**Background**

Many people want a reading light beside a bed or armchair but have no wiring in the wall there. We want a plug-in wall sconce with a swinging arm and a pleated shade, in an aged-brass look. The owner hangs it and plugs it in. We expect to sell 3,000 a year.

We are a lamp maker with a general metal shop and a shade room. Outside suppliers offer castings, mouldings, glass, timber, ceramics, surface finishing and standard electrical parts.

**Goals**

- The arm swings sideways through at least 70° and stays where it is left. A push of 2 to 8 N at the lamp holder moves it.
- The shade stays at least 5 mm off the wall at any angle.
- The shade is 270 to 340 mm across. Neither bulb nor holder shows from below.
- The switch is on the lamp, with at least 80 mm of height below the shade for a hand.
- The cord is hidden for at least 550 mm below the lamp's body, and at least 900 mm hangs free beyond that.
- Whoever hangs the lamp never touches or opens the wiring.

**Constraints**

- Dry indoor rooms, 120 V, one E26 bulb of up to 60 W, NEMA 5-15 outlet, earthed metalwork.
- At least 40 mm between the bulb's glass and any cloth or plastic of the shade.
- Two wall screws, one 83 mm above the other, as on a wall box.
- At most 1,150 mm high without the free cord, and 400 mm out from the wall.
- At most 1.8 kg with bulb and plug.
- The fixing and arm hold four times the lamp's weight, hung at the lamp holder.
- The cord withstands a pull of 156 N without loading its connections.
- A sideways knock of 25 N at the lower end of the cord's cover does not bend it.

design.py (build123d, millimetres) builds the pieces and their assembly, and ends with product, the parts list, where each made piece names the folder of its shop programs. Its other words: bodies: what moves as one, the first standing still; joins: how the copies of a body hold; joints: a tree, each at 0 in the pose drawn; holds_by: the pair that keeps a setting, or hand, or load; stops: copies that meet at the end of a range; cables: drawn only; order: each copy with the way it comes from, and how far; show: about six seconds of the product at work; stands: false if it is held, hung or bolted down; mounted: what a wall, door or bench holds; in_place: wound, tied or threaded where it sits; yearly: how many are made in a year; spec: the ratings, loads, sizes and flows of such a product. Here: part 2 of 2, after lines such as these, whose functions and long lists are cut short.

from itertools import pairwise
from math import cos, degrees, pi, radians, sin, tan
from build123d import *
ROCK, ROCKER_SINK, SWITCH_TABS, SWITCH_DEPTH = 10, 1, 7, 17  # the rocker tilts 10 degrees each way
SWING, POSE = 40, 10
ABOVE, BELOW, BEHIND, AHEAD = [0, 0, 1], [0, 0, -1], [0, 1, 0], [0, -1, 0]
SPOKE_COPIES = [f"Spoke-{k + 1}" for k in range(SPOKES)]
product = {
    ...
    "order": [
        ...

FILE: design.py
        *[{"put": [copy], "from": ABOVE, "travel": 60} for copy in ("Diffuser-1", "Spacer-1")],

        {"group": "shade", "steps": [
            {"put": ["Fitter-1"]},
            {"put": SPOKE_COPIES, "from": ABOVE, "travel": 10},
            {"put": ["Top ring-1"], "from": ABOVE, "travel": 10},
            {"put": ["Shade backing-1"], "from": ABOVE, "travel": 155},
            {"put": ["Bottom ring-1"], "from": BELOW, "travel": 10},
            {"put": ["Pleated cover-1"], "from": ABOVE, "travel": 155},
            {"put": ["Top band-1", "Bottom band-1"], "in_place": "wound"}]},  # strips laid round the rims and folded over them
        {"put": ["@shade"], "from": ABOVE, "travel": 75},
        {"put": ["Shade ring-1"], "from": ABOVE, "travel": 130},
        {"put": ["Bulb-1"], "from": ABOVE, "travel": 120},
        {"put": ["Plug-1"], "from": [1, 0, 0], "travel": 20},  # it comes moulded on its cord, which is fed through the loose tubes into the grip before the block goes on
    ],
    "show": [
        {"move": {"switch": 2 * ROCK}, "seconds": 0.4},
        {"move": {"switch": 0}, "seconds": 0.4},
        {"light": True, "seconds": 0.8},
        {"move": {"swing": POSE + SWING}, "seconds": 1.5},
        {"move": {"swing": POSE - SWING}, "seconds": 2},
        {"move": {"swing": 0}, "seconds": 1.2},
    ],
    "stands": False,
    "mounted": ["Mounting plate-1", "Wall screw-1", "Wall screw-2"],
    "spec": {"volts": 120, "watts": 60, "ip": 20, "grams": 1340,
             "loads": [{"on": "Neck-1", "newtons": 63, "way": BELOW},  # four times the lamp's own weight, hung at the socket
                       {"on": "Cord grip-1", "newtons": 156, "way": BELOW}]},  # a pull on the cord
}
